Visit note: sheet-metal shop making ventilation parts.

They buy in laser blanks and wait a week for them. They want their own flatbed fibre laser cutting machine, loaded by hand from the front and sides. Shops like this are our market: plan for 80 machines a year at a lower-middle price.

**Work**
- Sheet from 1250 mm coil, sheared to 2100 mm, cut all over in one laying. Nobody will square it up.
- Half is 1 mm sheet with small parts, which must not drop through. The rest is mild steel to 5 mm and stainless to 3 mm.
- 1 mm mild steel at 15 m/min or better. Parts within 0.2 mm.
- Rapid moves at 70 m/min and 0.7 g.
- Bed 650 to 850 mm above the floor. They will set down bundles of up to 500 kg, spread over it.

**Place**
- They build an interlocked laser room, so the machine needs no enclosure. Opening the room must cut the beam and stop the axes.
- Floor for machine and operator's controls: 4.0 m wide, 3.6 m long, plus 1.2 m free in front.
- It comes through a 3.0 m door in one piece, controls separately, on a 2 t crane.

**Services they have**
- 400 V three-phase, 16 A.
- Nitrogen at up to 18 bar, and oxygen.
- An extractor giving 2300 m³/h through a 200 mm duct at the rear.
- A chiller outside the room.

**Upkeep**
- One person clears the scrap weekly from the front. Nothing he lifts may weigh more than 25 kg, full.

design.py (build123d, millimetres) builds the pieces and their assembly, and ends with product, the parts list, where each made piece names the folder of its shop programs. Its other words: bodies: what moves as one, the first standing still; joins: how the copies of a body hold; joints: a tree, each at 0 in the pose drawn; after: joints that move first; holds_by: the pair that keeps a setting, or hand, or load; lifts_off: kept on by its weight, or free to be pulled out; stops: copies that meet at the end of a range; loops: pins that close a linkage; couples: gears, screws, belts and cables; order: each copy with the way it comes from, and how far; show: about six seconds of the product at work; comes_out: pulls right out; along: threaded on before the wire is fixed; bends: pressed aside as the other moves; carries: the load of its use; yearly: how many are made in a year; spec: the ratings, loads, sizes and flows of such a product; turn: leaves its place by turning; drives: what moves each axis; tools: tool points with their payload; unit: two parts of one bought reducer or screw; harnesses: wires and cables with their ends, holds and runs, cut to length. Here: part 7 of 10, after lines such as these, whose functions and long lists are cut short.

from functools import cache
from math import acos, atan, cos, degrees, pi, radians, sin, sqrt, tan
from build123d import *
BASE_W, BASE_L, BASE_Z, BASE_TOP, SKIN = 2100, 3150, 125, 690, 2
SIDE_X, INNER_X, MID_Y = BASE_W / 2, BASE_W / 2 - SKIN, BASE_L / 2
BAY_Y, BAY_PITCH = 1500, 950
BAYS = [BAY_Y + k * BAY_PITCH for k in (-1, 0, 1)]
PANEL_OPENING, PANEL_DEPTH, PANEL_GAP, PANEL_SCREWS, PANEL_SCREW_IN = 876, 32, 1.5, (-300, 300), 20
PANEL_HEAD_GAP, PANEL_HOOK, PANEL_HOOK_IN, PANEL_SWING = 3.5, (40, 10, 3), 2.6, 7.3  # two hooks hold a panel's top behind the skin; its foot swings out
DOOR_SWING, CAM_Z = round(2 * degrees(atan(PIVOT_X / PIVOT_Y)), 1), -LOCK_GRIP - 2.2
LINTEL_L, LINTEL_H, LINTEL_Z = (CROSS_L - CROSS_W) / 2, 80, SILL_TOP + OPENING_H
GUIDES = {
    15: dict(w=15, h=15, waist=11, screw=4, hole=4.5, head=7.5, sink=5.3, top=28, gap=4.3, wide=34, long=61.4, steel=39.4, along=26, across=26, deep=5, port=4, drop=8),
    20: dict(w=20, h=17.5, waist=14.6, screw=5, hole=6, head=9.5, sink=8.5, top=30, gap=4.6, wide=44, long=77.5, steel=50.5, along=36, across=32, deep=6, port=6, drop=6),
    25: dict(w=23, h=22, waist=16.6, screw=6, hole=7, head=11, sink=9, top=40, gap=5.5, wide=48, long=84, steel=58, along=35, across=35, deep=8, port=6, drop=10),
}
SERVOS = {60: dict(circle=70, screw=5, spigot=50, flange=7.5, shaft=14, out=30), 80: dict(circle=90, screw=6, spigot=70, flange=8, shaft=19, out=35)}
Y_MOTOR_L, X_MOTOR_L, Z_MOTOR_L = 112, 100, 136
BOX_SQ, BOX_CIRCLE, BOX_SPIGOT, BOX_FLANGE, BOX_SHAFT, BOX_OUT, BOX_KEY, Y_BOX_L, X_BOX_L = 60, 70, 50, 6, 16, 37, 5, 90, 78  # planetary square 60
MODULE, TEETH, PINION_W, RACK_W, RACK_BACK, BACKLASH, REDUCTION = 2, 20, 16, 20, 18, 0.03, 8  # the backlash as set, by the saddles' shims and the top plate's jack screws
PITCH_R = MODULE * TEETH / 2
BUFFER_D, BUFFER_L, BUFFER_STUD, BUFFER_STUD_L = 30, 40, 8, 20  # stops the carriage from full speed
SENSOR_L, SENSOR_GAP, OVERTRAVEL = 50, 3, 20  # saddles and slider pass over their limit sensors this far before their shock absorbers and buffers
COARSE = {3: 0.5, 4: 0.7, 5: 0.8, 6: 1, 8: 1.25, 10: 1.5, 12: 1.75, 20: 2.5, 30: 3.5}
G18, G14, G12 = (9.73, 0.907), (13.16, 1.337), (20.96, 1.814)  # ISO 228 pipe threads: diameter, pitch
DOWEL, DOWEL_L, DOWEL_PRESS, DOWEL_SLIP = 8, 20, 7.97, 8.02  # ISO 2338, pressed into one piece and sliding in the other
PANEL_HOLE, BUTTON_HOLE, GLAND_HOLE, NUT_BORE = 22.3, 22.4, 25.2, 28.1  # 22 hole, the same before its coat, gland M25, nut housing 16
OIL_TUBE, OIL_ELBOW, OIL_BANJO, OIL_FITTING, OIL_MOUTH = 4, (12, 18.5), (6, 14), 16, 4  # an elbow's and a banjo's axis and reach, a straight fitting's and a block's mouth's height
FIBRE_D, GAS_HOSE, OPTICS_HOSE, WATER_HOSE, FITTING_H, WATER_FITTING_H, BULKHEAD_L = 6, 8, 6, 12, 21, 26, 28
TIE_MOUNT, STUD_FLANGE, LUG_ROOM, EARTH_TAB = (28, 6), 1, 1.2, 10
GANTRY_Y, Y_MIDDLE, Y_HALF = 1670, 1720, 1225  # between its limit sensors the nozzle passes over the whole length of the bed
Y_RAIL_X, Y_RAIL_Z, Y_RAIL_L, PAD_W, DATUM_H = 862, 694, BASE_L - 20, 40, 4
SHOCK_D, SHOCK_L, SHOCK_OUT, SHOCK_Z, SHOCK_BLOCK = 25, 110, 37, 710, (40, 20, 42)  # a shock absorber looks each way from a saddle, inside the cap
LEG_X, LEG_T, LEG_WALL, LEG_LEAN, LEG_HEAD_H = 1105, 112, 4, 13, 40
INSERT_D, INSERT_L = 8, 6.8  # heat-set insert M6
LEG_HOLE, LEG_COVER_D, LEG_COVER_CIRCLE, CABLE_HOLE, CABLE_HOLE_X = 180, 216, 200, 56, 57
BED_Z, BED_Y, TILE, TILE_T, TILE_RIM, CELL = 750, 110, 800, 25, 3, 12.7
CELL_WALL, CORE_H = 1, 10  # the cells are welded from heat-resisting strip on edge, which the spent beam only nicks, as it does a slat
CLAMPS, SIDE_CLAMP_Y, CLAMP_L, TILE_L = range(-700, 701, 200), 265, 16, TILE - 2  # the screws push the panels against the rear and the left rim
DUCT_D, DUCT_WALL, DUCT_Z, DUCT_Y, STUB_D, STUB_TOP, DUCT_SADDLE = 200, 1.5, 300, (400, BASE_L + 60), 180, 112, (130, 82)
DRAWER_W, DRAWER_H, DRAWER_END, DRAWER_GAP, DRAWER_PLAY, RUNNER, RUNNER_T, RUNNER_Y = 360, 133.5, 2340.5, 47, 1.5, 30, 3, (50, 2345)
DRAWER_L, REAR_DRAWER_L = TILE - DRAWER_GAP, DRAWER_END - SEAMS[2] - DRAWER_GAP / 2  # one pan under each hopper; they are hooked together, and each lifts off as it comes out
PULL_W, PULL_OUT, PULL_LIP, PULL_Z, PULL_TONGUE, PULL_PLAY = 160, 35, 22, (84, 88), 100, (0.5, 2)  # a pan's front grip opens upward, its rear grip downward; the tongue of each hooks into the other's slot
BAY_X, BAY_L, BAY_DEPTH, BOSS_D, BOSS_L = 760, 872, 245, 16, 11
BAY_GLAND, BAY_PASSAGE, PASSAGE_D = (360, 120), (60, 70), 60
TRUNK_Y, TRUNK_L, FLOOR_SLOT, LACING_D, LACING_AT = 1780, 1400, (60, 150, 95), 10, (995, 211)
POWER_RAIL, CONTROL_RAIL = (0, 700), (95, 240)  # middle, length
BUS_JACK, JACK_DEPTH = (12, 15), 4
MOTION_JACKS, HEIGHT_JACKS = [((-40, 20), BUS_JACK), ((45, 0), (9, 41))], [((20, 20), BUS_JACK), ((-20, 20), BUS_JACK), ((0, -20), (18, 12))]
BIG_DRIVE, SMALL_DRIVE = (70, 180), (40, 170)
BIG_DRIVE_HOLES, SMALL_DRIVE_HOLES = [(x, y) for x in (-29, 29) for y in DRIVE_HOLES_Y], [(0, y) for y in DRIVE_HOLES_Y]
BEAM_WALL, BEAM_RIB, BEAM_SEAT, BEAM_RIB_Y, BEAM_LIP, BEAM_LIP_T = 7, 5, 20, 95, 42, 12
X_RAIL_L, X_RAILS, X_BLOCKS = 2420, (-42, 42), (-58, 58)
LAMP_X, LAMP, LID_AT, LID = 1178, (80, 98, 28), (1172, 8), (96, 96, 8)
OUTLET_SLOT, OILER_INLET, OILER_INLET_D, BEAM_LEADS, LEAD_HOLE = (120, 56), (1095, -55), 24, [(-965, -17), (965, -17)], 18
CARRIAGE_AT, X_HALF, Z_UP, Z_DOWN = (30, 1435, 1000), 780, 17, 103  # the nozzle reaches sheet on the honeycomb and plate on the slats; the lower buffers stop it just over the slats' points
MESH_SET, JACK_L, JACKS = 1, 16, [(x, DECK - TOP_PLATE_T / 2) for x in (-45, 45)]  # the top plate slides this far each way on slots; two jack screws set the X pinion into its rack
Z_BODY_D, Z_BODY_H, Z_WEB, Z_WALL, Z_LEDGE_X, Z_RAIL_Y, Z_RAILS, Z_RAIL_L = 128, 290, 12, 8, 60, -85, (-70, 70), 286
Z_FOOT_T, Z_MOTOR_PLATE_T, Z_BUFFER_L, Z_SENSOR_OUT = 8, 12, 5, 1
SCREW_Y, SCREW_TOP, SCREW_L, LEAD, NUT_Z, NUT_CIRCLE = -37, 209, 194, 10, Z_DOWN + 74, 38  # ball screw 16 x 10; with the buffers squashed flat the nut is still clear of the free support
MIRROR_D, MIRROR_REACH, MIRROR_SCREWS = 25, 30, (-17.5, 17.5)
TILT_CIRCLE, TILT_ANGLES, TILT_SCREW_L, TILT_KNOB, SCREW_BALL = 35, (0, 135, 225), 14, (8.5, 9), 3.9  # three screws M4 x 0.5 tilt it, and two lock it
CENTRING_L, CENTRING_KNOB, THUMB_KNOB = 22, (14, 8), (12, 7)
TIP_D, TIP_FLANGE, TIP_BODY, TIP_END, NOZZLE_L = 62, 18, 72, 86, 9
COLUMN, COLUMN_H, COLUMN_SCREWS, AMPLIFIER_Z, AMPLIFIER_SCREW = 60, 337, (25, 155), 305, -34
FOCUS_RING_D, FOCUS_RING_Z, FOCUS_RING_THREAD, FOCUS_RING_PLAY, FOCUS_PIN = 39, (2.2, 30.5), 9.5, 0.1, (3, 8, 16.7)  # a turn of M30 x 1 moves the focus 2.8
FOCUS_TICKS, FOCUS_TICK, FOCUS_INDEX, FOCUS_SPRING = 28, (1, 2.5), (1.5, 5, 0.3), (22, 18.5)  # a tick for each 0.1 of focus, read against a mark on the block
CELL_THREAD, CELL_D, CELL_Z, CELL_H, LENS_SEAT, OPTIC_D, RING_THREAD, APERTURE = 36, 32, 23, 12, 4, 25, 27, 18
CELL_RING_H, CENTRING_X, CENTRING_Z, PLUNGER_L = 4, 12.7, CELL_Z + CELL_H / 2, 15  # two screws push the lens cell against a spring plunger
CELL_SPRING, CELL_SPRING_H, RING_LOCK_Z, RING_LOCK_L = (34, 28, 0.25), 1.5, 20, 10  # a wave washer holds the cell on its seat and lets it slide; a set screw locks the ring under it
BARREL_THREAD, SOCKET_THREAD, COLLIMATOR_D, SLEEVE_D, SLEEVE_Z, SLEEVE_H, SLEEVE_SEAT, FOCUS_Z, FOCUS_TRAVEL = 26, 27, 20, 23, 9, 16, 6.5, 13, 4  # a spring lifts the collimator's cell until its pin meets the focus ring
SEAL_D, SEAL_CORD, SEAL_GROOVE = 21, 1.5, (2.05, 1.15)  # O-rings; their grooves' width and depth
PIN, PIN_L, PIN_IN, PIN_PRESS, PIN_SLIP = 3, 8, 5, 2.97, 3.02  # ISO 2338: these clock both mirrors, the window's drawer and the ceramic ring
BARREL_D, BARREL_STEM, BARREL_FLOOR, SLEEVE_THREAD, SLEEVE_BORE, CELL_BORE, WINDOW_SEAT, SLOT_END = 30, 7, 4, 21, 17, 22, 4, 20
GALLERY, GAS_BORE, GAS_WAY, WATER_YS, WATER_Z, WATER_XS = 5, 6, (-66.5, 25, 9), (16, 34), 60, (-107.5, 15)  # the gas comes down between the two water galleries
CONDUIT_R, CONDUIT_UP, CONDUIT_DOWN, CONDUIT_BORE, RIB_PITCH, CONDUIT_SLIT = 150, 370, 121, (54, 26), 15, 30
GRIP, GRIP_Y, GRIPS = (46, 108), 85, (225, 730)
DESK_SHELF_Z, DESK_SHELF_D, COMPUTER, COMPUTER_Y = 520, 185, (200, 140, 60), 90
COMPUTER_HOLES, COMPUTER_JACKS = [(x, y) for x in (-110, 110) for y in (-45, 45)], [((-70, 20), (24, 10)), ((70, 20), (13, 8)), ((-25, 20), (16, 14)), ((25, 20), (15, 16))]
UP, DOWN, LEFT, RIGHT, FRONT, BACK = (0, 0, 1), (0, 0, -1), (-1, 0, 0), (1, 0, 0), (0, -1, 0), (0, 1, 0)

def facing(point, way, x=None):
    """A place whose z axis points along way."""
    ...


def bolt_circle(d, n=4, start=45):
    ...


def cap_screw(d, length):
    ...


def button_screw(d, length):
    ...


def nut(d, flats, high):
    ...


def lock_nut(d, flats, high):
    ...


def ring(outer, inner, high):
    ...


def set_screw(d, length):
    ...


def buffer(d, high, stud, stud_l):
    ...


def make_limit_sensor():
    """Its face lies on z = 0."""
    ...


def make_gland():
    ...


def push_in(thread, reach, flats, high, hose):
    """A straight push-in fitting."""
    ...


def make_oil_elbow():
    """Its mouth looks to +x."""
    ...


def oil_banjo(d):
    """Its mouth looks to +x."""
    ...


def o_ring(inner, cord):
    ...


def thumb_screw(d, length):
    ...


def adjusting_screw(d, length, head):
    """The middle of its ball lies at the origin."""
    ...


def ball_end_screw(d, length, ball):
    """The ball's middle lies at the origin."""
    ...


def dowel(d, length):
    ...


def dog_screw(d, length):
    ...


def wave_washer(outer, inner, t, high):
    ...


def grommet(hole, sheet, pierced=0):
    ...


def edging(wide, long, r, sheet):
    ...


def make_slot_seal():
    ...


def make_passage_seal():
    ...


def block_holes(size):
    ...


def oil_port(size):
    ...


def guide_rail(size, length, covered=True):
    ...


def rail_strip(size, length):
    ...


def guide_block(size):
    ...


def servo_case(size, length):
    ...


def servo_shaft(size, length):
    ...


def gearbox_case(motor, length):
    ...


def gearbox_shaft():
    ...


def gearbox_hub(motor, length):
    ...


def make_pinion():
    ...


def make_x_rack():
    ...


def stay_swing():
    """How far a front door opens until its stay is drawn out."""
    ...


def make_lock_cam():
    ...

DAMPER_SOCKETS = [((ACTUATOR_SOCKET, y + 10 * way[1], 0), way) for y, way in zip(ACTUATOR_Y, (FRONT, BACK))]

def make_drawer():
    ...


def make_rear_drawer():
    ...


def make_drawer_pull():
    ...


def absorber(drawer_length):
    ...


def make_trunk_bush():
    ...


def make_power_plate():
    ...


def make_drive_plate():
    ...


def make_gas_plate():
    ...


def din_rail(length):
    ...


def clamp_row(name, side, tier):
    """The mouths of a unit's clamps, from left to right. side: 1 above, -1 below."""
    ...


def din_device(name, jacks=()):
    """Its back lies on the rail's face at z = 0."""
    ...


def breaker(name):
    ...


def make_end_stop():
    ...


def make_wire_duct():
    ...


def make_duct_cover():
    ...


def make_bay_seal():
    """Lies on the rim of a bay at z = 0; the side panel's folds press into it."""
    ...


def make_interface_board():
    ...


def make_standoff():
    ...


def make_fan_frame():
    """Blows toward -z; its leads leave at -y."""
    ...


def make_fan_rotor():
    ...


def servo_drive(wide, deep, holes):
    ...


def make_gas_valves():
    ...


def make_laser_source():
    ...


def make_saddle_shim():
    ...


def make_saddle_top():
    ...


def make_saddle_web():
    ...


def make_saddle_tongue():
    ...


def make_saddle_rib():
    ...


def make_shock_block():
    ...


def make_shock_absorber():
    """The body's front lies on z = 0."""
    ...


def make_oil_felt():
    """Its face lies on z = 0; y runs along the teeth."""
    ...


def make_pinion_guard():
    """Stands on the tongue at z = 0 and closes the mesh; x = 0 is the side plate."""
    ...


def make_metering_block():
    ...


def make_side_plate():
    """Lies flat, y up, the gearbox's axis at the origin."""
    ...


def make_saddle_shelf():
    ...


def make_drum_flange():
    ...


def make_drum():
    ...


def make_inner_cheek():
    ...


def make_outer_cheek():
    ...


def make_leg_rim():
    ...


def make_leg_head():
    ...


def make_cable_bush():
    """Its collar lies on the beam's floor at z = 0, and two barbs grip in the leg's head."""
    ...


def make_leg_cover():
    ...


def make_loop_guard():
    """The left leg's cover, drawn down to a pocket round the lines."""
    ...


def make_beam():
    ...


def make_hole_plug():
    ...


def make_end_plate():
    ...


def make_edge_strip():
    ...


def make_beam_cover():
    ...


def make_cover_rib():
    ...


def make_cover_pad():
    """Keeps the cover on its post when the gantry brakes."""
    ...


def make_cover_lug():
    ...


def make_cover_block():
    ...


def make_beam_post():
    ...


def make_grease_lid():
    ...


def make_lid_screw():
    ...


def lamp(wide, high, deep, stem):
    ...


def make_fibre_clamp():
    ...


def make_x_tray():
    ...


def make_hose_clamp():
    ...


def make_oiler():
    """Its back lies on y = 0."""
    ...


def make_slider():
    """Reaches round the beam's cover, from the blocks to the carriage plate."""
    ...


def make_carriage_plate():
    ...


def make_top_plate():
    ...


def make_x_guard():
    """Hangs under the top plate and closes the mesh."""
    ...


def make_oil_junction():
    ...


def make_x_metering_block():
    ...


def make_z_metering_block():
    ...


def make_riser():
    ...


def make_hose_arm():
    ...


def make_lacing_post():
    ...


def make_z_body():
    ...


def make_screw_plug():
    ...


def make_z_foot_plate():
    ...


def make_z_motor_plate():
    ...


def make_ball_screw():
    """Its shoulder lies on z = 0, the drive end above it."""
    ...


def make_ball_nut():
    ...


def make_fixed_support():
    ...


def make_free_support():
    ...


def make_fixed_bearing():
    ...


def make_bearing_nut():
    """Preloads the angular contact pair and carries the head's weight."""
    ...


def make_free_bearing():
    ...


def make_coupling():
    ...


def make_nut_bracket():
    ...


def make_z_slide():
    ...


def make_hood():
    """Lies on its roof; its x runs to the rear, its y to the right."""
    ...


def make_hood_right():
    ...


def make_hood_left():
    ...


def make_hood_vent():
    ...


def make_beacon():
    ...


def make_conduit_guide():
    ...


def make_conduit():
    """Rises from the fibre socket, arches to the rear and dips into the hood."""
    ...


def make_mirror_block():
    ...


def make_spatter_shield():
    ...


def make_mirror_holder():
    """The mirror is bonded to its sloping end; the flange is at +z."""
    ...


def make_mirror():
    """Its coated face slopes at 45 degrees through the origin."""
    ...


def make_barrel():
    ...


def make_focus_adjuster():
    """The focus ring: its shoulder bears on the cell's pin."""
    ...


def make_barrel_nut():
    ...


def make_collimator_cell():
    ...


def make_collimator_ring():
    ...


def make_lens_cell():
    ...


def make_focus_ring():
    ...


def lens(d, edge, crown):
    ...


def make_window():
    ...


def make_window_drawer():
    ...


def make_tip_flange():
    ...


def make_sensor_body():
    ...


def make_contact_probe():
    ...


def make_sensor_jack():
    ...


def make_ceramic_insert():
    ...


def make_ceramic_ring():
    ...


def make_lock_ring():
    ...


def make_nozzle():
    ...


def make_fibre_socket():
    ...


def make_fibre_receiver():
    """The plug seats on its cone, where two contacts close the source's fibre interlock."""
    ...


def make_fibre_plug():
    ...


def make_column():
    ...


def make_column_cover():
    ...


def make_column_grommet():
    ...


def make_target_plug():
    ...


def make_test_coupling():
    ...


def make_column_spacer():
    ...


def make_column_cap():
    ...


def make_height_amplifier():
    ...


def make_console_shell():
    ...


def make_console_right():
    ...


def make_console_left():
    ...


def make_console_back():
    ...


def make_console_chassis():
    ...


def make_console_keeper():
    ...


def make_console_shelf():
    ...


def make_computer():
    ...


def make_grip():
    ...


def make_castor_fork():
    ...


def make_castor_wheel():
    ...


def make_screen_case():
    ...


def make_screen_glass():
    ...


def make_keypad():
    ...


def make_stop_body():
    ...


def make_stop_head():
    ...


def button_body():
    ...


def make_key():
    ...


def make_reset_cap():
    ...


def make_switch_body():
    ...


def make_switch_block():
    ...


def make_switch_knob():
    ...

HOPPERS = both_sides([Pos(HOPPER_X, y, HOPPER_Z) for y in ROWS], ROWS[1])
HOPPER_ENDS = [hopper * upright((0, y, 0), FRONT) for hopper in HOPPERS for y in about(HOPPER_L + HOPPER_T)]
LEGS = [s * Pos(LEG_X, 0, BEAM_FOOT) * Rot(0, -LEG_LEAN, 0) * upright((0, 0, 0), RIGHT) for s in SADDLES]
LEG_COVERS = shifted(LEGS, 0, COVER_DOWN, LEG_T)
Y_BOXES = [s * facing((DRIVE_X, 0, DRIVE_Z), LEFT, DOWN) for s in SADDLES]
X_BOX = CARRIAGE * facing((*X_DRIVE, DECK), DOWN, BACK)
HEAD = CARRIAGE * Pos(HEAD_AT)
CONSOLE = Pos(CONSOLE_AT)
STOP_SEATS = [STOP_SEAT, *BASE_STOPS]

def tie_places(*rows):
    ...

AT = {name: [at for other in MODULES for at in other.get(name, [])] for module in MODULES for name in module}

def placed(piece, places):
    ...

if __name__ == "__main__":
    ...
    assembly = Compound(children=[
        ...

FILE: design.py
        *placed(make_lock_cam(), AT["Lock cam"]),  # Lock cam
        *placed(button_screw(4, 8), AT["Cam screw"]),  # Cam screw
        *placed(make_drawer(), AT["Drawer"]),  # Drawer
        *placed(absorber(DRAWER_L), AT["Absorber"]),  # Absorber
        *placed(make_rear_drawer(), AT["Rear drawer"]),  # Rear drawer
        *placed(absorber(REAR_DRAWER_L), AT["Rear absorber"]),  # Rear absorber
        *placed(make_drawer_pull(), AT["Drawer pull"]),  # Drawer pull
        *placed(make_power_plate(), AT["Power plate"]),  # Power plate
        *placed(make_drive_plate(), AT["Drive plate"]),  # Drive plate
        *placed(make_gas_plate(), AT["Gas plate"]),  # Gas plate
        *placed(button_screw(6, 12), AT["Plate screw"]),  # Plate screw
        *placed(din_rail(POWER_RAIL[1]), AT["Power rail"]),  # Power rail
        *placed(din_rail(CONTROL_RAIL[1]), AT["Control rail"]),  # Control rail
        *placed(make_wire_duct(), AT["Wire duct"]),  # Wire duct
        *placed(make_duct_cover(), AT["Duct cover"]),  # Duct cover
        *placed(make_end_stop(), AT["End stop"]),  # End stop
        *placed(make_bay_seal(), AT["Bay seal"]),  # Bay seal
        *placed(button_screw(4, 8), AT["Mounting screw"]),  # Mounting screw
        *placed(din_device("Terminal"), AT["Terminal"]),  # Terminal
        *placed(din_device("Control terminal"), AT["Control terminal"]),  # Control terminal
        *placed(din_device("Door terminal"), AT["Door terminal"]),  # Door terminal
        *placed(breaker("Source breaker"), AT["Source breaker"]),  # Source breaker
        *placed(breaker("Drive breaker"), AT["Drive breaker"]),  # Drive breaker
        *placed(breaker("Control breaker"), AT["Control breaker"]),  # Control breaker
        *placed(din_device("Contactor"), AT["Contactor"]),  # Contactor
        *placed(din_device("Safety relay"), AT["Safety relay"]),  # Safety relay
        *placed(din_device("Power supply"), AT["Power supply"]),  # Power supply
        *placed(servo_drive(*BIG_DRIVE, BIG_DRIVE_HOLES), AT["Y servo drive"]),  # Y servo drive
        *placed(servo_drive(*SMALL_DRIVE, SMALL_DRIVE_HOLES), AT["XZ servo drive"]),  # XZ servo drive
        *placed(din_device("Motion controller", MOTION_JACKS), AT["Motion controller"]),  # Motion controller
        *placed(din_device("Height controller", HEIGHT_JACKS), AT["Height controller"]),  # Height controller
        *placed(make_interface_board(), AT["Interface board"]),  # Interface board
        *placed(make_standoff(), AT["Standoff"]),  # Standoff
        *placed(button_screw(3, 6), AT["Board screw"]),  # Board screw
        *placed(make_fan_frame(), AT["Fan frame"]),  # Fan frame
        *placed(make_fan_rotor(), AT["Fan rotor"]),  # Fan rotor
        *placed(cap_screw(4, 35), AT["Fan screw"]),  # Fan screw
        *placed(lock_nut(4, 7, 3.2), AT["Fan nut"]),  # Fan nut
        *placed(lock_nut(6, 10, 5.2), AT["Earth nut"]),  # Earth nut
        *placed(grommet(PASSAGE_D, SKIN, pierced=13), AT["Passage plug"]),  # Passage plug
        *placed(grommet(PASSAGE_D, SKIN), AT["Passage grommet"]),  # Passage grommet
        *placed(grommet(GLAND_HOLE, SKIN), AT["Floor grommet"]),  # Floor grommet
        *placed(ring(PASSAGE_D - 0.1, PASSAGE_D - 4, BAY_PITCH - BAY_L + 12), AT["Passage tube"]),  # Passage tube
        *placed(make_gas_valves(), AT["Gas valves"]),  # Gas valves
        *placed(cap_screw(4, 8), AT["Unit screw"]),  # Unit screw
        *placed(make_laser_source(), AT["Laser source"]),  # Laser source
        *placed(edging(*FLOOR_SLOT[:2], 20, SKIN), AT["Slot edging"]),  # Slot edging
        *placed(make_slot_seal(), AT["Slot seal"]),  # Slot seal
        *placed(make_passage_seal(), AT["Passage seal"]),  # Passage seal
        *placed(make_trunk_bush(), AT["Trunk bush"]),  # Trunk bush
        *placed(make_gland(), AT["Gland"]),  # Gland
        *placed(nut(25, 32, 6), AT["Gland nut"]),  # Gland nut
        *placed(guide_block(25), AT["Y block"]),  # Y block
        *placed(make_saddle_shim(), AT["Saddle shim"]),  # Saddle shim
        *placed(make_saddle_top(), AT["Saddle top"]),  # Saddle top
        *placed(make_saddle_web(), AT["Saddle web"]),  # Saddle web
        *placed(make_saddle_tongue(), AT["Saddle tongue"]),  # Saddle tongue
        *placed(make_saddle_rib(), AT["Saddle rib"]),  # Saddle rib
        *placed(make_side_plate(), AT["Side plate"]),  # Side plate
        *placed(make_saddle_shelf(), AT["Saddle shelf"]),  # Saddle shelf
        *placed(make_shock_block(), AT["Shock block"]),  # Shock block
        *placed(make_shock_absorber(), AT["Shock absorber"]),  # Shock absorber
        *placed(nut(SHOCK_D, 30, 8), AT["Shock nut"]),  # Shock nut
        *placed(cap_screw(6, 16), AT["Saddle screw"]),  # Saddle screw
        *placed(make_pinion_guard(), AT["Pinion guard"]),  # Pinion guard
        *placed(make_oil_felt(), AT["Oil felt"]),  # Oil felt
        *placed(ring(INSERT_D + 0.08, 6, INSERT_L), AT["Guard insert"]),  # Guard insert
        *placed(button_screw(4, 12), AT["Guard screw"]),  # Guard screw
        *placed(push_in(6, 5, 8, OIL_FITTING, OIL_TUBE), AT["Oil fitting"]),  # Oil fitting
        *placed(make_metering_block(), AT["Metering block"]),  # Metering block
        *placed(cap_screw(4, 25), AT["Metering screw"]),  # Metering screw
        *placed(make_oil_elbow(), AT["Oil elbow"]),  # Oil elbow
        *placed(make_drum_flange(), AT["Drum flange"]),  # Drum flange
        *placed(make_drum(), AT["Drum"]),  # Drum
        *placed(make_inner_cheek(), AT["Inner cheek"]),  # Inner cheek
        *placed(make_outer_cheek(), AT["Outer cheek"]),  # Outer cheek
        *placed(make_leg_rim(), AT["Leg rim"]),  # Leg rim
        *placed(make_leg_head(), AT["Leg head"]),  # Leg head
        *placed(cap_screw(8, 20), AT["Drum screw"]),  # Drum screw
        *placed(dowel(DOWEL, DOWEL_L), AT["Dowel"]),  # Dowel
        *placed(grommet(CABLE_HOLE, LEG_WALL), AT["Leg grommet"]),  # Leg grommet
        *placed(make_cable_bush(), AT["Cable bush"]),  # Cable bush
        *placed(make_leg_cover(), AT["Leg cover"]),  # Leg cover
        *placed(make_loop_guard(), AT["Loop guard"]),  # Loop guard
        *placed(button_screw(4, 6), AT["Bezel screw"]),  # Bezel screw
        *placed(gearbox_case(80, Y_BOX_L), AT["Y gearbox case"]),  # Y gearbox case
        *placed(cap_screw(5, 16), AT["Gearbox screw"]),  # Gearbox screw
        *placed(servo_case(80, Y_MOTOR_L), AT["Y motor case"]),  # Y motor case
        *placed(cap_screw(6, 20), AT["Y motor screw"]),  # Y motor screw
        *placed(make_beam(), AT["Beam"]),  # Beam
        *placed(cap_screw(10, 25), AT["Beam screw"]),  # Beam screw
        *placed(make_hole_plug(), AT["Hole plug"]),  # Hole plug
        *placed(edging(*OUTLET_SLOT, 20, BEAM_WALL), AT["Outlet edging"]),  # Outlet edging
        *placed(grommet(OILER_INLET_D, BEAM_WALL), AT["Oiler grommet"]),  # Oiler grommet
        *placed(make_end_plate(), AT["End plate"]),  # End plate
        *placed(button_screw(6, 25), AT["End plate screw"]),  # End plate screw
        *placed(make_edge_strip(), AT["Edge strip"]),  # Edge strip
        *placed(cap_screw(4, 20), AT["Strip screw"]),  # Strip screw
        *placed(guide_rail(20, X_RAIL_L), AT["X rail"]),  # X rail
        *placed(cap_screw(5, 20), AT["X rail screw"]),  # X rail screw
        *placed(rail_strip(20, X_RAIL_L), AT["X rail strip"]),  # X rail strip
        *placed(make_x_rack(), AT["X rack"]),  # X rack
        *placed(cap_screw(5, 30), AT["X rack screw"]),  # X rack screw
        *placed(make_beam_post(), AT["Beam post"]),  # Beam post
        *placed(cap_screw(5, 60), AT["Post screw"]),  # Post screw
        *placed(buffer(BUFFER_D, BUFFER_L, BUFFER_STUD, BUFFER_STUD_L), AT["X buffer"]),  # X buffer
        *placed(make_limit_sensor(), AT["X sensor"]),  # X sensor
        *placed(make_beam_cover(), AT["Beam cover"]),  # Beam cover
        *placed(make_cover_rib(), AT["Cover rib"]),  # Cover rib
        *placed(make_cover_pad(), AT["Cover pad"]),  # Cover pad
        *placed(make_cover_lug(), AT["Cover lug"]),  # Cover lug
        *placed(make_cover_block(), AT["Cover block"]),  # Cover block
        *placed(cap_screw(4, 12), AT["Lug screw"]),  # Lug screw
        *placed(lamp(*LAMP, 14), AT["Emission lamp"]),  # Emission lamp
        *placed(nut(22, 27, 5), AT["Device nut"]),  # Device nut
        *placed(make_grease_lid(), AT["Grease lid"]),  # Grease lid
        *placed(make_lid_screw(), AT["Lid screw"]),  # Lid screw
        *placed(make_x_tray(), AT["X tray"]),  # X tray
        *placed(make_hose_clamp(), AT["Hose clamp"]),  # Hose clamp
        *placed(make_fibre_clamp(), AT["Fibre clamp"]),  # Fibre clamp
        *placed(button_screw(6, 20), AT["Hose clamp screw"]),  # Hose clamp screw
        *placed(make_oiler(), AT["Oiler"]),  # Oiler
        *placed(guide_block(20), AT["X block"]),  # X block
        *placed(oil_banjo(6), AT["X banjo"]),  # X banjo
        *placed(make_x_metering_block(), AT["X metering block"]),  # X metering block
        *placed(make_oil_junction(), AT["Oil junction"]),  # Oil junction
        *placed(make_x_guard(), AT["X guard"]),  # X guard
        *placed(button_screw(6, 20), AT["X guard screw"]),  # X guard screw
        *placed(make_slider(), AT["Slider"]),  # Slider
        *placed(cap_screw(5, 12), AT["Slider screw"]),  # Slider screw
        *placed(make_carriage_plate(), AT["Carriage plate"]),  # Carriage plate
        *placed(cap_screw(5, 30), AT["Carriage screw"]),  # Carriage screw
        *placed(make_top_plate(), AT["Top plate"]),  # Top plate
        *placed(cap_screw(6, 25), AT["Top plate screw"]),  # Top plate screw
        *placed(gearbox_case(60, X_BOX_L), AT["X gearbox case"]),  # X gearbox case
        *placed(servo_case(60, X_MOTOR_L), AT["X motor case"]),  # X motor case
        *placed(cap_screw(5, 20), AT["X motor screw"]),  # X motor screw
        *placed(make_riser(), AT["Riser"]),  # Riser
        *placed(make_hose_arm(), AT["Hose arm"]),  # Hose arm
        *placed(make_lacing_post(), AT["Lacing post"]),  # Lacing post
        *placed(cap_screw(6, 30), AT["Arm screw"]),  # Arm screw
        *placed(make_z_body(), AT["Z body"]),  # Z body
        *placed(cap_screw(6, 25), AT["Z body screw"]),  # Z body screw
        *placed(set_screw(5, JACK_L), AT["Jack screw"]),  # Jack screw
        *placed(make_screw_plug(), AT["Screw plug"]),  # Screw plug
        *placed(button_screw(6, 8), AT["Oil hole screw"]),  # Oil hole screw
        *placed(guide_rail(15, Z_RAIL_L, covered=False), AT["Z rail"]),  # Z rail
        *placed(cap_screw(4, 20), AT["Z rail screw"]),  # Z rail screw
        *placed(make_fixed_support(), AT["Fixed support"]),  # Fixed support
        *placed(make_free_support(), AT["Free support"]),  # Free support
        *placed(cap_screw(6, 45), AT["Support screw"]),  # Support screw
        *placed(make_z_foot_plate(), AT["Z foot plate"]),  # Z foot plate
        *placed(make_z_motor_plate(), AT["Z motor plate"]),  # Z motor plate
        *placed(cap_screw(5, 20), AT["Z end screw"]),  # Z end screw
        *placed(buffer(10, Z_BUFFER_L, 4, 6), AT["Z buffer"]),  # Z buffer
        *placed(make_limit_sensor(), AT["Z sensor"]),  # Z sensor
        *placed(servo_case(60, Z_MOTOR_L), AT["Z motor case"]),  # Z motor case
        *placed(cap_screw(5, 16), AT["Z motor screw"]),  # Z motor screw
        *placed(make_hood(), AT["Hood"]),  # Hood
        *placed(make_hood_right(), AT["Hood right"]),  # Hood right
        *placed(make_hood_left(), AT["Hood left"]),  # Hood left
        *placed(make_hood_vent(), AT["Hood vent"]),  # Hood vent
        *placed(make_conduit_guide(), AT["Conduit guide"]),  # Conduit guide
        *placed(make_beacon(), AT["Beacon"]),  # Beacon
        *placed(guide_block(15), AT["Z block"]),  # Z block
        *placed(oil_banjo(4), AT["Z banjo"]),  # Z banjo
        *placed(make_z_metering_block(), AT["Z metering block"]),  # Z metering block
        *placed(cap_screw(4, 35), AT["Z metering screw"]),  # Z metering screw
        *placed(make_ball_nut(), AT["Ball nut"]),  # Ball nut
        *placed(make_nut_bracket(), AT["Nut bracket"]),  # Nut bracket
        *placed(button_screw(5, 20), AT["Nut screw"]),  # Nut screw
        *placed(make_z_slide(), AT["Z slide"]),  # Z slide
        *placed(cap_screw(4, 12), AT["Z block screw"]),  # Z block screw
        *placed(cap_screw(6, 20), AT["Bracket screw"]),  # Bracket screw
        *placed(make_mirror_block(), AT["Mirror block"]),  # Mirror block
        *placed(cap_screw(6, 85), AT["Head screw"]),  # Head screw
        *placed(set_screw(6, 6), AT["Gallery plug"]),  # Gallery plug
        *placed(push_in(6, 5, 12, OIL_FITTING, OPTICS_HOSE), AT["Head water fitting"]),  # Head water fitting
        *placed(push_in(G18[0], 6, 14, FITTING_H, GAS_HOSE), AT["Head gas fitting"]),  # Head gas fitting

        *placed(make_test_coupling(), AT["Test coupling"]),  # Test coupling
        *placed(make_target_plug(), AT["Target plug"]),  # Target plug
        *placed(make_mirror_holder(), AT["Mirror holder"]),  # Mirror holder
        *placed(make_mirror(), AT["Mirror"]),  # Mirror
        *placed(o_ring(MIRROR_D, SEAL_CORD), AT["Mirror seal"]),  # Mirror seal
        *placed(adjusting_screw(4, TILT_SCREW_L, TILT_KNOB), AT["Tilt screw"]),  # Tilt screw
        *placed(cap_screw(3, 16), AT["Mirror screw"]),  # Mirror screw
        *placed(dowel(PIN, PIN_L), AT["Head pin"]),  # Head pin
        *placed(make_barrel(), AT["Barrel"]),  # Barrel
        *placed(make_collimator_cell(), AT["Collimator cell"]),  # Collimator cell
        *placed(set_screw(*FOCUS_PIN[:2]), AT["Focus screw"]),  # Focus screw
        *placed(ring(*FOCUS_SPRING, SLEEVE_Z - BARREL_FLOOR), AT["Focus spring"]),  # Focus spring
        *placed(make_focus_adjuster(), AT["Focus adjuster"]),  # Focus adjuster
        *placed(o_ring(31.5, SEAL_CORD), AT["Lower focus seal"]),  # Lower focus seal
        *placed(o_ring(25.5, SEAL_CORD), AT["Upper focus seal"]),  # Upper focus seal
        *placed(lens(20, 3, 1.1), AT["Collimator lens"]),  # Collimator lens
        *placed(make_collimator_ring(), AT["Collimator ring"]),  # Collimator ring
        *placed(make_lens_cell(), AT["Lens cell"]),  # Lens cell
        *placed(ring(CELL_THREAD, OPTIC_D + 2, CELL_RING_H), AT["Cell ring"]),  # Cell ring
        *placed(wave_washer(*CELL_SPRING, CELL_SPRING_H + 0.2), AT["Cell spring"]),  # Cell spring
        *placed(set_screw(4, RING_LOCK_L), AT["Cell lock screw"]),  # Cell lock screw
        *placed(adjusting_screw(4, CENTRING_L, CENTRING_KNOB), AT["Centring screw"]),  # Centring screw
        *placed(ball_end_screw(6, PLUNGER_L, 3.5), AT["Spring plunger"]),  # Spring plunger
        *placed(lens(OPTIC_D, 3, 1.1), AT["Focus lens"]),  # Focus lens
        *placed(make_focus_ring(), AT["Focus ring"]),  # Focus ring
        *placed(make_window_drawer(), AT["Window drawer"]),  # Window drawer
        *placed(make_window(), AT["Window"]),  # Window
        *placed(thumb_screw(3, 12), AT["Thumb screw"]),  # Thumb screw
        *placed(make_tip_flange(), AT["Tip flange"]),  # Tip flange
        *placed(cap_screw(4, 20), AT["Tip screw"]),  # Tip screw
        *placed(make_spatter_shield(), AT["Spatter shield"]),  # Spatter shield
        *placed(button_screw(3, 8), AT["Shield screw"]),  # Shield screw
        *placed(set_screw(5, 4), AT["Tip plug"]),  # Tip plug
        *placed(o_ring(SEAL_D, SEAL_CORD), AT["Gas seal"]),  # Gas seal
        *placed(o_ring(GALLERY, SEAL_CORD), AT["Port seal"]),  # Port seal
        *placed(make_sensor_body(), AT["Sensor body"]),  # Sensor body
        *placed(make_contact_probe(), AT["Contact probe"]),  # Contact probe
        *placed(make_sensor_jack(), AT["Sensor jack"]),  # Sensor jack
        *placed(make_ceramic_ring(), AT["Ceramic ring"]),  # Ceramic ring
        *placed(make_ceramic_insert(), AT["Ceramic insert"]),  # Ceramic insert
        *placed(make_lock_ring(), AT["Lock ring"]),  # Lock ring
        *placed(make_nozzle(), AT["Nozzle"]),  # Nozzle
        *placed(make_fibre_socket(), AT["Fibre socket"]),  # Fibre socket
        *placed(make_fibre_plug(), AT["Fibre plug"]),  # Fibre plug
        *placed(make_barrel_nut(), AT["Barrel nut"]),  # Barrel nut
        *placed(make_fibre_receiver(), AT["Fibre receiver"]),  # Fibre receiver
        *placed(dog_screw(5, 10), AT["Receiver screw"]),  # Receiver screw
        *placed(make_conduit(), AT["Conduit"]),  # Conduit
        *placed(button_screw(3, 6), AT["Conduit screw"]),  # Conduit screw
        *placed(make_column(), AT["Column"]),  # Column
        *placed(make_column_spacer(), AT["Column spacer"]),  # Column spacer
        *placed(ring(12, 6.4, COLUMN - 6), AT["Column sleeve"]),  # Column sleeve
        *placed(cap_screw(6, 90), AT["Column screw"]),  # Column screw
        *placed(make_column_cap(), AT["Column cap"]),  # Column cap
        *placed(make_column_cover(), AT["Column cover"]),  # Column cover
        *placed(make_column_grommet(), AT["Column grommet"]),  # Column grommet
        *placed(make_height_amplifier(), AT["Height amplifier"]),  # Height amplifier
        *placed(make_pinion(), AT["Pinion"]),  # Pinion
        *placed(gearbox_shaft(), AT["Y gearbox shaft"]),  # Y gearbox shaft
        *placed(gearbox_hub(80, Y_BOX_L), AT["Y gearbox hub"]),  # Y gearbox hub
        *placed(servo_shaft(80, Y_MOTOR_L), AT["Y motor shaft"]),  # Y motor shaft
        *placed(gearbox_shaft(), AT["X gearbox shaft"]),  # X gearbox shaft
        *placed(gearbox_hub(60, X_BOX_L), AT["X gearbox hub"]),  # X gearbox hub
        *placed(servo_shaft(60, X_MOTOR_L), AT["X motor shaft"]),  # X motor shaft
        *placed(servo_shaft(60, Z_MOTOR_L), AT["Z motor shaft"]),  # Z motor shaft
        *placed(make_coupling(), AT["Coupling"]),  # Coupling
        *placed(cap_screw(4, 12), AT["Hub screw"]),  # Hub screw
        *placed(make_ball_screw(), AT["Ball screw"]),  # Ball screw
        *placed(make_fixed_bearing(), AT["Fixed bearing"]),  # Fixed bearing
        *placed(make_bearing_nut(), AT["Bearing nut"]),  # Bearing nut
        *placed(make_free_bearing(), AT["Free bearing"]),  # Free bearing
        *placed(make_console_chassis(), AT["Console chassis"]),  # Console chassis
        *placed(make_console_shell(), AT["Console shell"]),  # Console shell
        *placed(make_console_right(), AT["Console right"]),  # Console right
        *placed(make_console_left(), AT["Console left"]),  # Console left
        *placed(make_console_back(), AT["Console back"]),  # Console back
        *placed(make_console_keeper(), AT["Console keeper"]),  # Console keeper
        *placed(make_console_shelf(), AT["Console shelf"]),  # Console shelf
        *placed(make_computer(), AT["Computer"]),  # Computer
        *placed(make_castor_fork(), AT["Castor fork"]),  # Castor fork
        *placed(make_castor_wheel(), AT["Castor wheel"]),  # Castor wheel
        *placed(make_grip(), AT["Grip"]),  # Grip
        *placed(make_screen_case(), AT["Screen case"]),  # Screen case
        *placed(make_screen_glass(), AT["Screen glass"]),  # Screen glass
        *placed(make_keypad(), AT["Keypad"]),  # Keypad
        *placed(make_stop_body(), AT["Stop body"]),  # Stop body
        *placed(make_stop_head(), AT["Stop head"]),  # Stop head
        *placed(make_stop_body(), AT["Sealed stop body"]),  # Sealed stop body
        *placed(make_stop_head(), AT["Sealed stop head"]),  # Sealed stop head
        *placed(button_body(), AT["Key switch"]),  # Key switch
        *placed(make_key(), AT["Key"]),  # Key
        *placed(button_body(), AT["Reset body"]),  # Reset body
        *placed(make_reset_cap(), AT["Reset cap"]),  # Reset cap
        *placed(nut(22, 27, 5), AT["Stop nut"]),  # Stop nut
        *placed(make_switch_body(), AT["Switch body"]),  # Switch body
        *placed(make_switch_block(), AT["Switch block"]),  # Switch block
        *placed(make_switch_knob(), AT["Switch knob"]),  # Switch knob
    ])


# The product

S235, DC01, C45, AL6061, AL6063 = "mild steel S235", "steel DC01", "steel C45", "aluminium 6061-T6", "aluminium 6063-T6"
WHITE, GREY, CHARCOAL, BLACK, BLACK_ANODISED = "#ecebe5 paint", "#62676d paint", "#494b4c paint", "#1e1e1e paint", "black anodised"
Y_GUIDE, X_GUIDE, Z_GUIDE = [f"profile rail and carriage {size}, standard, {length} long, {load} kN" for size, length, load in ((25, Y_RAIL_L, 26.5), (20, X_RAIL_L, 17.8), (15, Z_RAIL_L, 11.4))]
Y_SERVO, X_SERVO, Z_SERVO = [f"AC servo motor with plain shaft, {kind}, 230 V, 3000 rpm, top speed 6000" for kind in ("80 flange, 0.75 kW, rotor 1.6 kg cm2", "60 flange, 0.4 kW, rotor 0.56 kg cm2", "60 flange, 0.4 kW, brake, absolute encoder")]
Y_GEARBOX, X_GEARBOX = [f"planetary servo gearbox 60, ratio {REDUCTION}, 45 N m, clamp hub {SERVOS[size]['shaft']}, motor plate {size}" for size in (80, 60)]
COVER_STRIP = "self-adhesive rail cover strip 14 x 0.3, {} long"
BALL_SCREW = f"ball screw and nut 16 x {LEAD}, thread {SCREW_L} long, 10.8 kN"
BK12, BF12 = "fixed screw support BK12, block 60 x 43, axis 25 high", "free screw support BF12, block 60 x 43, axis 25 high"
HONEYCOMB = f"framed welded honeycomb grating {TILE_L} x {TILE_L} x {TILE_T}, cells {CELL}, of heat-resisting strip {CELL_WALL} x {CORE_H}"
CAM_LOCK, GLAND = "cam lock 19 x 30, cam 40, keyed alike", "nylon cable gland M25 x 1.5, IP68, closed on a cable of 11"
DAMPER = f"motorised duct damper {STUB_D} with lip seal, fast rotary actuator 4 N m, 90 degrees in 2.5 s, 24 V 10 W, RS-485 in and out"
NOZZLE_HOLDER = "ceramic nozzle holder 36 with locating notch, insert M11 x 1 and gilt contact pad"
CASTOR, TOUCH_PANEL = "swivel castor 38 x 22 with brake, stem M10 x 12, 35 kg", "panel touch monitor 9 inch with USB hub, USB-C 5 V 7 W"
STOP_BUTTON, MAIN_SWITCH = "compact emergency stop 22 mm with yellow disc, 40 mm head, 2 NC", "lockable main switch 4-pole 32 A 400 V with earth terminal, centre fixing 22"
SEALED_STOP = f"{STOP_BUTTON}, sealed IP67, with moulded lead"
KEY_SWITCH, RESET_BUTTON, BAY_FAN = "compact key switch 22 mm, key free when off, 1 NO", "compact push button 22 mm, spring return, 1 NO", "brushless DC motor with fan, frame 80 x 25, 24 V 2 W, 3000 rpm"


def made(folder, material, finish, **more):
    return {"folder": folder, "material": material, "finish": finish, **more}


def bought(what, material, finish, grams, **more):
    return {"bought": what, "material": material, "finish": finish, "grams": grams, **more}


def thread(d, pitch, z0, z1, at=(0, 0), male=False):
    return {"male": male, "d": d, "pitch": pitch, "from": [*at, z0], "to": [*at, z1]}


def union(kind, grams, outer, port):
    return bought(f"bulkhead union {kind}", "brass", "brass", grams, threads=[thread(outer, 1.5, 0, -BULKHEAD_L, male=True), thread(*port, 10, -6), thread(*port, -BULKHEAD_L, 16 - BULKHEAD_L)])


def fitting(kind, grams, size, reach):
    return bought(f"push-in {kind}", "brass, nickel plated", "nickel", grams, threads=[thread(*size, 0, -reach, male=True)])


def port_threads(size, mouths, way, depth):
    return [{"male": False, "d": size[0], "pitch": size[1], "from": list(at), "to": list(Vector(at) + Vector(way) * depth)} for at in mouths]


def block_threads(size):
    g = GUIDES[size]
    return [thread(g["screw"], COARSE[g["screw"]], g["top"], g["top"] - g["deep"], at) for at in block_holes(size)] + port_threads((g["port"], COARSE[g["port"]]), [oil_port(size)], LEFT, 6)


def motor_threads(size, length):
    s = SERVOS[size]
    return [thread(s["screw"], COARSE[s["screw"]], -length, 14 - length, at) for at in bolt_circle(s["circle"])]


def clamp_threads(*seats):
    return [{"male": False, "d": 4, "pitch": COARSE[4], "from": [-0.5, y, z], "to": [-10, y, z]} for _, y, z in seats]


def every(*names):
    """All copies of the pieces named; a name with its number stands for itself."""
    return [copy for name in names for copy in ([f"{name}-{k + 1}" for k in range(len(AT[name]))] if name in AT else [name])]


def some(name, *numbers):
    return [f"{name}-{k}" for k in numbers]


def members(module):
    return [copy for name in module for copy, at in zip(every(name), AT[name]) if any(at is own for own in module[name])]


def mounts(*rows):
    return [copy for at in tie_places(*rows) for copy in members({"Tie mount": [at], "Tie saddle": [at]})]


def share(name, k, of=2):
    """The k-th of so many equal shares of a piece's copies."""
    count = len(AT[name]) // of
    return every(name)[(k - 1) * count:k * count]


def place_of(copy):
    name, _, number = copy.rpartition("-")
    return AT[name][int(number) - 1]


def spot(place):
    return [round(v, 3) for v in place.position]


def axis_of(place):
    return [round(v, 6) + 0.0 for v in place.z_axis.direction]


def joined(how, names, *others, count=1):
    """Joins each copy to the nearest of the others."""
    nearest = lambda a: sorted(every(*others), key=lambda b: (place_of(a).position - place_of(b).position).length)
    return [[a, b, how] for a in every(*([names] if isinstance(names, str) else names)) for b in nearest(a)[:count]]


def put(names, way=UP, travel=300):
    return {"put": every(*([names] if isinstance(names, str) else names)), "from": way, "travel": travel}


def led(names, *path):
    return {"put": every(*names), "path": list(path)}


def screwed(*names, travel=40):
    """Steps that put copies in along their own axes."""
    ways = {}
    for copy in every(*names):
        ways.setdefault((copy.rpartition("-")[0], tuple(axis_of(place_of(copy)))), []).append(copy)
    return [put(copies, way, travel) for (_, way), copies in ways.items()]


def from_sides(name, travel=300):
    return [put([c for c in every(name) if place_of(c).position.X * way[0] > 0], way, travel) for way in (RIGHT, LEFT)]


def aside(group, first, steps, way=UP, travel=300):
    """Builds a group on the bench and puts it in."""
    return [{"group": group, "steps": [{"put": every(*first)}, *steps]}, {"put": ["@" + group], "from": way, "travel": travel}]


def reached(names, back, *rest):
    """Steps for copies that come off along their own axes, and then out by the moves given."""
    return [led([copy], [back * v for v in axis_of(place_of(copy))], *rest) for copy in every(*names)]


def to_opening(copy):
    """The move that brings a copy from behind the last side opening to its middle, if it needs one."""
    behind = place_of(copy).position.Y - BAYS[-1]
    return [(0, -behind, 0)] * (behind > PANEL_OPENING / 2)


def through(opening, way, back, names):
    """Steps for copies that reach their place through an opening."""
    return [step for copy in names for step in reached([copy], back, spot(Pos(opening.position - (place_of(copy) * Pos(0, 0, back)).position)), [200 * v for v in way])]


def in_console(names, back, opening, way):
    return through(CONSOLE * Pos(opening), way, back, names)


def door_steps(k, door_copy, way):
    rib = [put(f"Door rib-{k}", BACK), put(f"Interlock tongue-{k}", BACK), *screwed(*share("Tongue screw", k))] if k < 3 else screwed("Earth tab-6")
    lock = [put([f"Lock barrel-{k}", f"Lock plug-{k}"], way, 60), *screwed(f"Lock nut-{k}")]
    return [*aside(f"door {k}", [door_copy], rib + lock, way, 100), put(some("Pivot washer", k, k + 3), way, 60)]


def pans(k):
    """One side's pans from the front, each with its absorber and its two grips."""
    pulls = share("Drawer pull", k)
    return list(zip([*share("Drawer", k), f"Rear drawer-{k}"], [*share("Absorber", k), f"Rear absorber-{k}"], pulls[::2], pulls[1::2]))


def drawer_steps(k):
    """Each pan is hooked into the one behind it and pushes it on."""
    train = [step for pan, board, front, rear in pans(k)[::-1] for step in aside(pan.lower(), [pan], [put(front, FRONT), put(rear, BACK), put(board)])]
    return [{"group": f"drawer {k}", "steps": train}, put(f"@drawer {k}", FRONT, DRAWER_OUT + 100)]


def hopper_steps():
    for k, hopper in enumerate(HOPPERS):
        ends = HOPPER_ENDS[2 * k:2 * k + 2]
        yield from aside(f"hopper {k + 1}", members({"Hopper": [hopper], "Source hopper": [hopper]}), [put(members({"Hopper end": ends, "Source hopper end": ends}), UP, 400)], UP, 400)


def drive_steps(i, axis, k, of, box):
    """Motor and pinion go on the gearbox at the bench; then its flange is screwed down."""
    inward, out = axis_of(box), [-v for v in axis_of(box)]
    bench = [put(f"Pinion-{i}", inward, 40), put([f"{axis} motor case-{k}", f"{axis} motor shaft-{k}"], out), *screwed(f"Hub screw-{i}", *share(f"{axis} motor screw", k, of), travel=130)]
    sideways = lambda copy: spot(Pos(2 * (place_of(copy).position - (box * Pos(0, 0, -BOX_FLANGE)).position)))
    return [*aside(f"{axis} drive {k}", [f"{axis} gearbox {part}-{k}" for part in ("case", "shaft", "hub")], bench, out, 120),
            *[step for copy in share("Gearbox screw", i, len(TRAINS)) for step in reached([copy], 20, sideways(copy), [200 * v for v in out])]]


def gantry_side(k, out):
    tilt = axis_of(LEGS[k - 1])
    inward = [-v for v in out]
    saddle = [put(f"Saddle web-{k}"), put(f"Saddle top-{k}"), put(share("Saddle rib", k)),
              put(f"Side plate-{k}", out), put(f"Saddle shelf-{k}", out), put(share("Shock block", k)), *screwed(*share("Dowel", k, 6)),
              *drive_steps(k, "Y", k, 2, Y_BOXES[k - 1]), *aside(f"guard {k}", [f"Pinion guard-{k}"], [*screwed(f"Guard insert-{k}", f"Oil fitting-{k}"), *reached([f"Oil felt-{k}"], -15, (0, 0, -80))]), *screwed(f"Metering block-{k}", *share("Guard screw", k), *share("Metering screw", k, 4)),
              *screwed(*share("Shock absorber", k), *share("Shock nut", k), travel=120)]
    leg = [*screwed(*["Earth stud-3"] * (k == 2)), *[put(rim, tilt) for rim in share("Leg rim", k)], put(f"Outer cheek-{k}", tilt), put(f"Leg head-{k}"), put(f"Drum-{k}", inward), put(f"Drum flange-{k}", inward),
           *screwed(*mounts("fibre leg") * (k == 2), *share("Dowel", k + 2, 6), f"Leg grommet-{k}", travel=50),
           *through(LEG_COVERS[k - 1] * Pos(0, 0, -LEG_T / 2), tilt, 30, [mounts("leg oil")[k - 1], *(["Earth nut-3", *mounts("leg")] if k == 2 else mounts("right leg"))])]
    return [
        *aside(f"saddle {k}", [f"Saddle tongue-{k}"], saddle), *screwed(*share("Saddle screw", k)),
        *aside(f"leg {k}", [f"Inner cheek-{k}"], leg, out), *screwed(*share("Drum screw", k), travel=300), *reached([mounts("drum oil")[k - 1]], 5, [300 * v for v in out]),
    ]


def panel_steps(numbers, out):
    swing = {"at": [out[0] * (SIDE_X - PANEL_DEPTH + 4), 0, LINTEL_Z + 2], "axis": [0, -out[0], 0], "angle": PANEL_SWING}
    bench = lambda k: [{"put": [f"Side panel-{k}"]}, put(share("Panel hook", k, 6)), *screwed(*[f"Earth tab-{k + 2}"] * (k < 3), *share("Panel nut", k, 6), *share("Filter mat", k, 6))]
    return [step for k in numbers for step in ({"group": f"panel {k}", "steps": bench(k)}, led([f"@panel {k}"], (0, 0, -PANEL_HOOK[1] - 1), [60 * v for v in out]) | {"turn": swing},
                                               *screwed(*share("Panel screw", k, 6), travel=85))]


def rotor(name, on, place):
    return {"name": name, "type": "hinge", "on": on, "moves": name, "at": spot(place), "axis": axis_of(place)}


SENSOR = bought("all-metal inductive sensor M12 x 50, 6 mm on steel and aluminium, PNP 24 V, with lead", "stainless steel 304", "stainless steel", 30, threads=[thread(12, 1, 0, -SENSOR_L, male=True)])
PANEL_NUT = bought("panel nut M22 x 1.5", "brass", "nickel", 8, threads=[thread(22, 1.5, 0, 5)])
SHOULDER_SCREW = bought("shoulder screw 6 x 5, M5, 12.9, with locking patch", "steel", "blackened steel", 4, threads=[thread(5, 0.8, 0, -6, male=True)])
PINION_TURN = 180 / (pi * PITCH_R)  # degrees a millimetre
TRAINS = [("right", "y axis", "gantry", Y_BOXES[0], "Y", 1, 1), ("left", "y axis", "gantry", Y_BOXES[1], "Y", 2, -1), ("x", "x axis", "carriage", X_BOX, "X", 1, -1)]
# Body, leaf, keeper, axis, swing, and the two copies that end it
DOOR_SET = [("right door", "Right door-1", "Keeper-1", DOWN, stay_swing(), ["Door stay-1", "Stay screw-3"]), ("left door", "Left door-1", "Keeper-2", UP, stay_swing(), ["Door stay-2", "Stay screw-4"]),
            ("console door", "Console door-1", "Console keeper-1", DOWN, DOOR_SWING, ["Console door-1", "Console back-1"])]
ON_DOOR = [[f"Door rib-{k}", f"Stay screw-{k}", f"Interlock tongue-{k}", *share("Tongue screw", k)] for k in (1, 2)] + [["Earth tab-6"]]
Y_RANGE = [Y_MIDDLE - Y_HALF - GANTRY_Y, Y_MIDDLE + Y_HALF - GANTRY_Y]
X_RANGE = [-X_HALF - CARRIAGE_AT[0], X_HALF - CARRIAGE_AT[0]]
NOZZLE_LIFT = HEAD.position.Z - TIP_END - NOZZLE_L - BED_Z
DRAWER_OUT = DRAWER_END + PULL_OUT  # until the last pan is clear; the two before it are lifted off on the way
PAN_OUT = 150  # a pan is lifted off, clear of the door's stay, when the next stands out this far
PAN_BODIES = {k: [f"front pan {k}", f"middle pan {k}", f"drawer {k}"] for k in (1, 2)}
STOP_BUTTONS = list(zip(("stop button", "side stop button", "rear stop button"), STOP_SEATS, every("Stop head", "Sealed stop head"), every("Stop body", "Sealed stop body")))
GRIP_HOLE = [(0, GRIP_Y - CAM_Z, GRIPS[1]), *[(0, GRIP_Y, z) for z in GRIPS]]
BED_LOAD = 575  # kg, 150 on a square metre
GAS_BAR, WATER_BAR = 21, 4


# Wiring and hoses

MAINS = [("L1", "brown"), ("L2", "black"), ("L3", "grey"), ("N", "blue"), ("PE", "green-yellow")]
COLOURS = ["white", "brown", "green", "yellow", "grey", "pink", "blue", "red", "black", "violet", "orange", "turquoise"]
MOTORS = [("right", "Y servo drive-1", BIG_DRIVE, "Y motor case-1", 80, Y_MOTOR_L, 5.5), ("left", "Y servo drive-2", BIG_DRIVE, "Y motor case-2", 80, Y_MOTOR_L, 5.5),
          ("x", "XZ servo drive-1", SMALL_DRIVE, "X motor case-1", 60, X_MOTOR_L, 2.8), ("z", "XZ servo drive-2", SMALL_DRIVE, "Z motor case-1", 60, Z_MOTOR_L, 2.8)]
POLES = 3 * ["L1 L2 L3 N PE"]
# The power bay's units by their tags: the clamps of the rows a, b, c above and d, e, f below
UNITS = {
    "X1": ("Terminal-1", POLES, POLES), "X2": ("Terminal-2", POLES, POLES), "X3": ("Terminal-3", POLES, POLES), "X4": ("Control terminal-1", 3 * ["P M"], 3 * ["P M"]),
    "Q1": ("Source breaker-1", ["2 4 6"], ["1 3 5"]), "Q2": ("Drive breaker-1", ["2 4 6"], ["1 3 5"]), "Q3": ("Control breaker-1", ["1"], ["2"]),
    **{tag: (f"Contactor-{k}", ["1 3 5 21 A1"], ["2 4 6 22 A2"]) for k, tag in enumerate(("K1", "K2", "K4"), 1)},
    "K3": ("Safety relay-1", ["13 14 23 24", "S11 S12 S21 S22"], ["A1 A2 S33 S34", "33 34 41 42"]), "G1": ("Power supply-1", ["P1 P2 M1 M2"], ["PE N L NC"]),
    "X5": ("Door terminal-1", 2 * ["1 2 3 4 5 6 7 8 9 10"], 2 * ["1 2 3 4 5 6 7 8 9 10"]),
}
FLOOR_Z = 6
MAINS_WAY = [(2490, 1760), (2300, 1900), (2000, 1900), (1700, 1900), (1400, 1900), (1100, 1900), (860, 1830), (790, 1680), (880, 1570), (1020, 1540), (1095, 1475), (1130, 1380), (1115, 1270), (1040, 1225), (930, 1190), (880, 1050)]
CONTROL_WAY = [(2430, 1720), (2280, 1850), (1980, 1850), (1680, 1850), (1380, 1850), (1110, 1850), (800, 1790), (715, 1640), (810, 1490), (1020, 1455), (1170, 1415), (1245, 1350), (1272, 1260), (1245, 1165), (1165, 1130), (1020, 1135)]


def socket(copy, by, at, out, row=None, **more):
    """A cable's end, given in the piece's own frame."""
    place = place_of(copy)
    return {"on": copy, "by": by, "at": spot(place * Pos(at)), "out": axis_of(place * facing(at, out)), **({"row": axis_of(place * facing(at, row))} if row else {}), **more}


def ferrules(copy, at, out, pitch):
    return socket(copy, "ferrule", at, out, RIGHT, pitch=pitch)


def clamps(copy, side, tier, names, used):
    """Ferrules in some clamps of a unit on a rail."""
    mouths = {pin: at for pin, at in zip(names, clamp_row(copy.rpartition("-")[0], side, tier)) if pin in used}
    middle = sum(map(Vector, mouths.values()), Vector()) / len(mouths)
    return socket(copy, "ferrule", middle, (0, side, 0), RIGHT, pins={pin: spot(place_of(copy) * Pos(at)) for pin, at in mouths.items()})


def unit_row(row, used):
    copy, *sides = UNITS[row[:2]]
    below, tier = divmod("abcdef".index(row[2]), 3)
    return clamps(copy, 1 - 2 * below, tier, sides[below][tier].split(), used)


def on_board(ref):
    return {"board": "Interface board-1", "ref": ref, "out": RIGHT, "keyed": "coding pins"}


def on_drive(k, by, column, y):
    _, drive, (wide, deep), *_ = MOTORS[k]
    return socket(drive, by, (0.22 * column * wide, y, deep - JACK_DEPTH), UP, BACK, keyed="coding pins")


def on_computer(k, by):
    x, z = COMPUTER_JACKS[k][0]
    return socket("Computer-1", by, (x, COMPUTER[1] / 2 - JACK_DEPTH, z), BACK, RIGHT)


def on_damper(k, side):
    return socket(f"Damper case-{k}", "M12 4", *DAMPER_SOCKETS[side])


def hose_end(copy, high, **more):
    return socket(copy, "fitting", (0, 0, high), UP, **more)


def sensor_lead(copy):
    return socket(copy, "lead", (0, 0, -SENSOR_L - 6), DOWN)


def fork(at, along):
    return {"at": list(at), "along": list(along)}


def arch(lane):
    """Points over the crown of the head's conduit."""
    return [spot(place_of("Conduit-1") * Pos(lane, round(CONDUIT_R + y), round(CONDUIT_UP + z))) for y, z in bolt_circle(2 * CONDUIT_R, 8)[:4]]


def ties(row, d, **more):
    """The holds of a bundle on a row of tie mounts."""
    return {f"{row} {k}": {"tie": copy, "at": spot(place_of(copy) * Pos(0, 0, TIE_MOUNT[1] + d / 2)), "along": axis_of(place_of(copy) * facing((0, 0, 0), RIGHT)), **more} for k, copy in enumerate(mounts(row), 1)}


def threaded_ties(row, d):
    """Ties that go into their mounts as open loops before the motors and drives hem them in, and are pulled tight by their tails."""
    return {name: hold | {"after": hold["tie"]} for name, hold in ties(row, d).items()}


def straight(holds, *names):
    """A run from hold to hold, a little slack."""
    slack = lambda a, b: round(1.002 * (Vector(holds[a]["at"]) - Vector(holds[b]["at"])).length + 0.5)
    return [names[0], *[item for a, b in zip(names, names[1:]) for item in (slack(a, b), b)]]


def dressed(*via, **more):
    return {"via": list(via), "dressed": True, **more}


def in_gland(copy):
    return {"by": copy, "at": spot(place_of(copy) * Pos(0, 0, 21)), "along": axis_of(place_of(copy))}


def in_foam(copy, ways, *names):
    """The holds of lines in a foam block, which is closed round them once they are laid."""
    return {f"{name} seal": {"by": copy, "after": copy, "at": spot(place_of(copy) * Pos(ways[name][0])), "along": axis_of(place_of(copy))} for name in names or ways}


def stripped(gland):
    return {"by": "strip", "at": spot(place_of(gland) * Pos(0, 0, -25)), "along": axis_of(place_of(gland))}
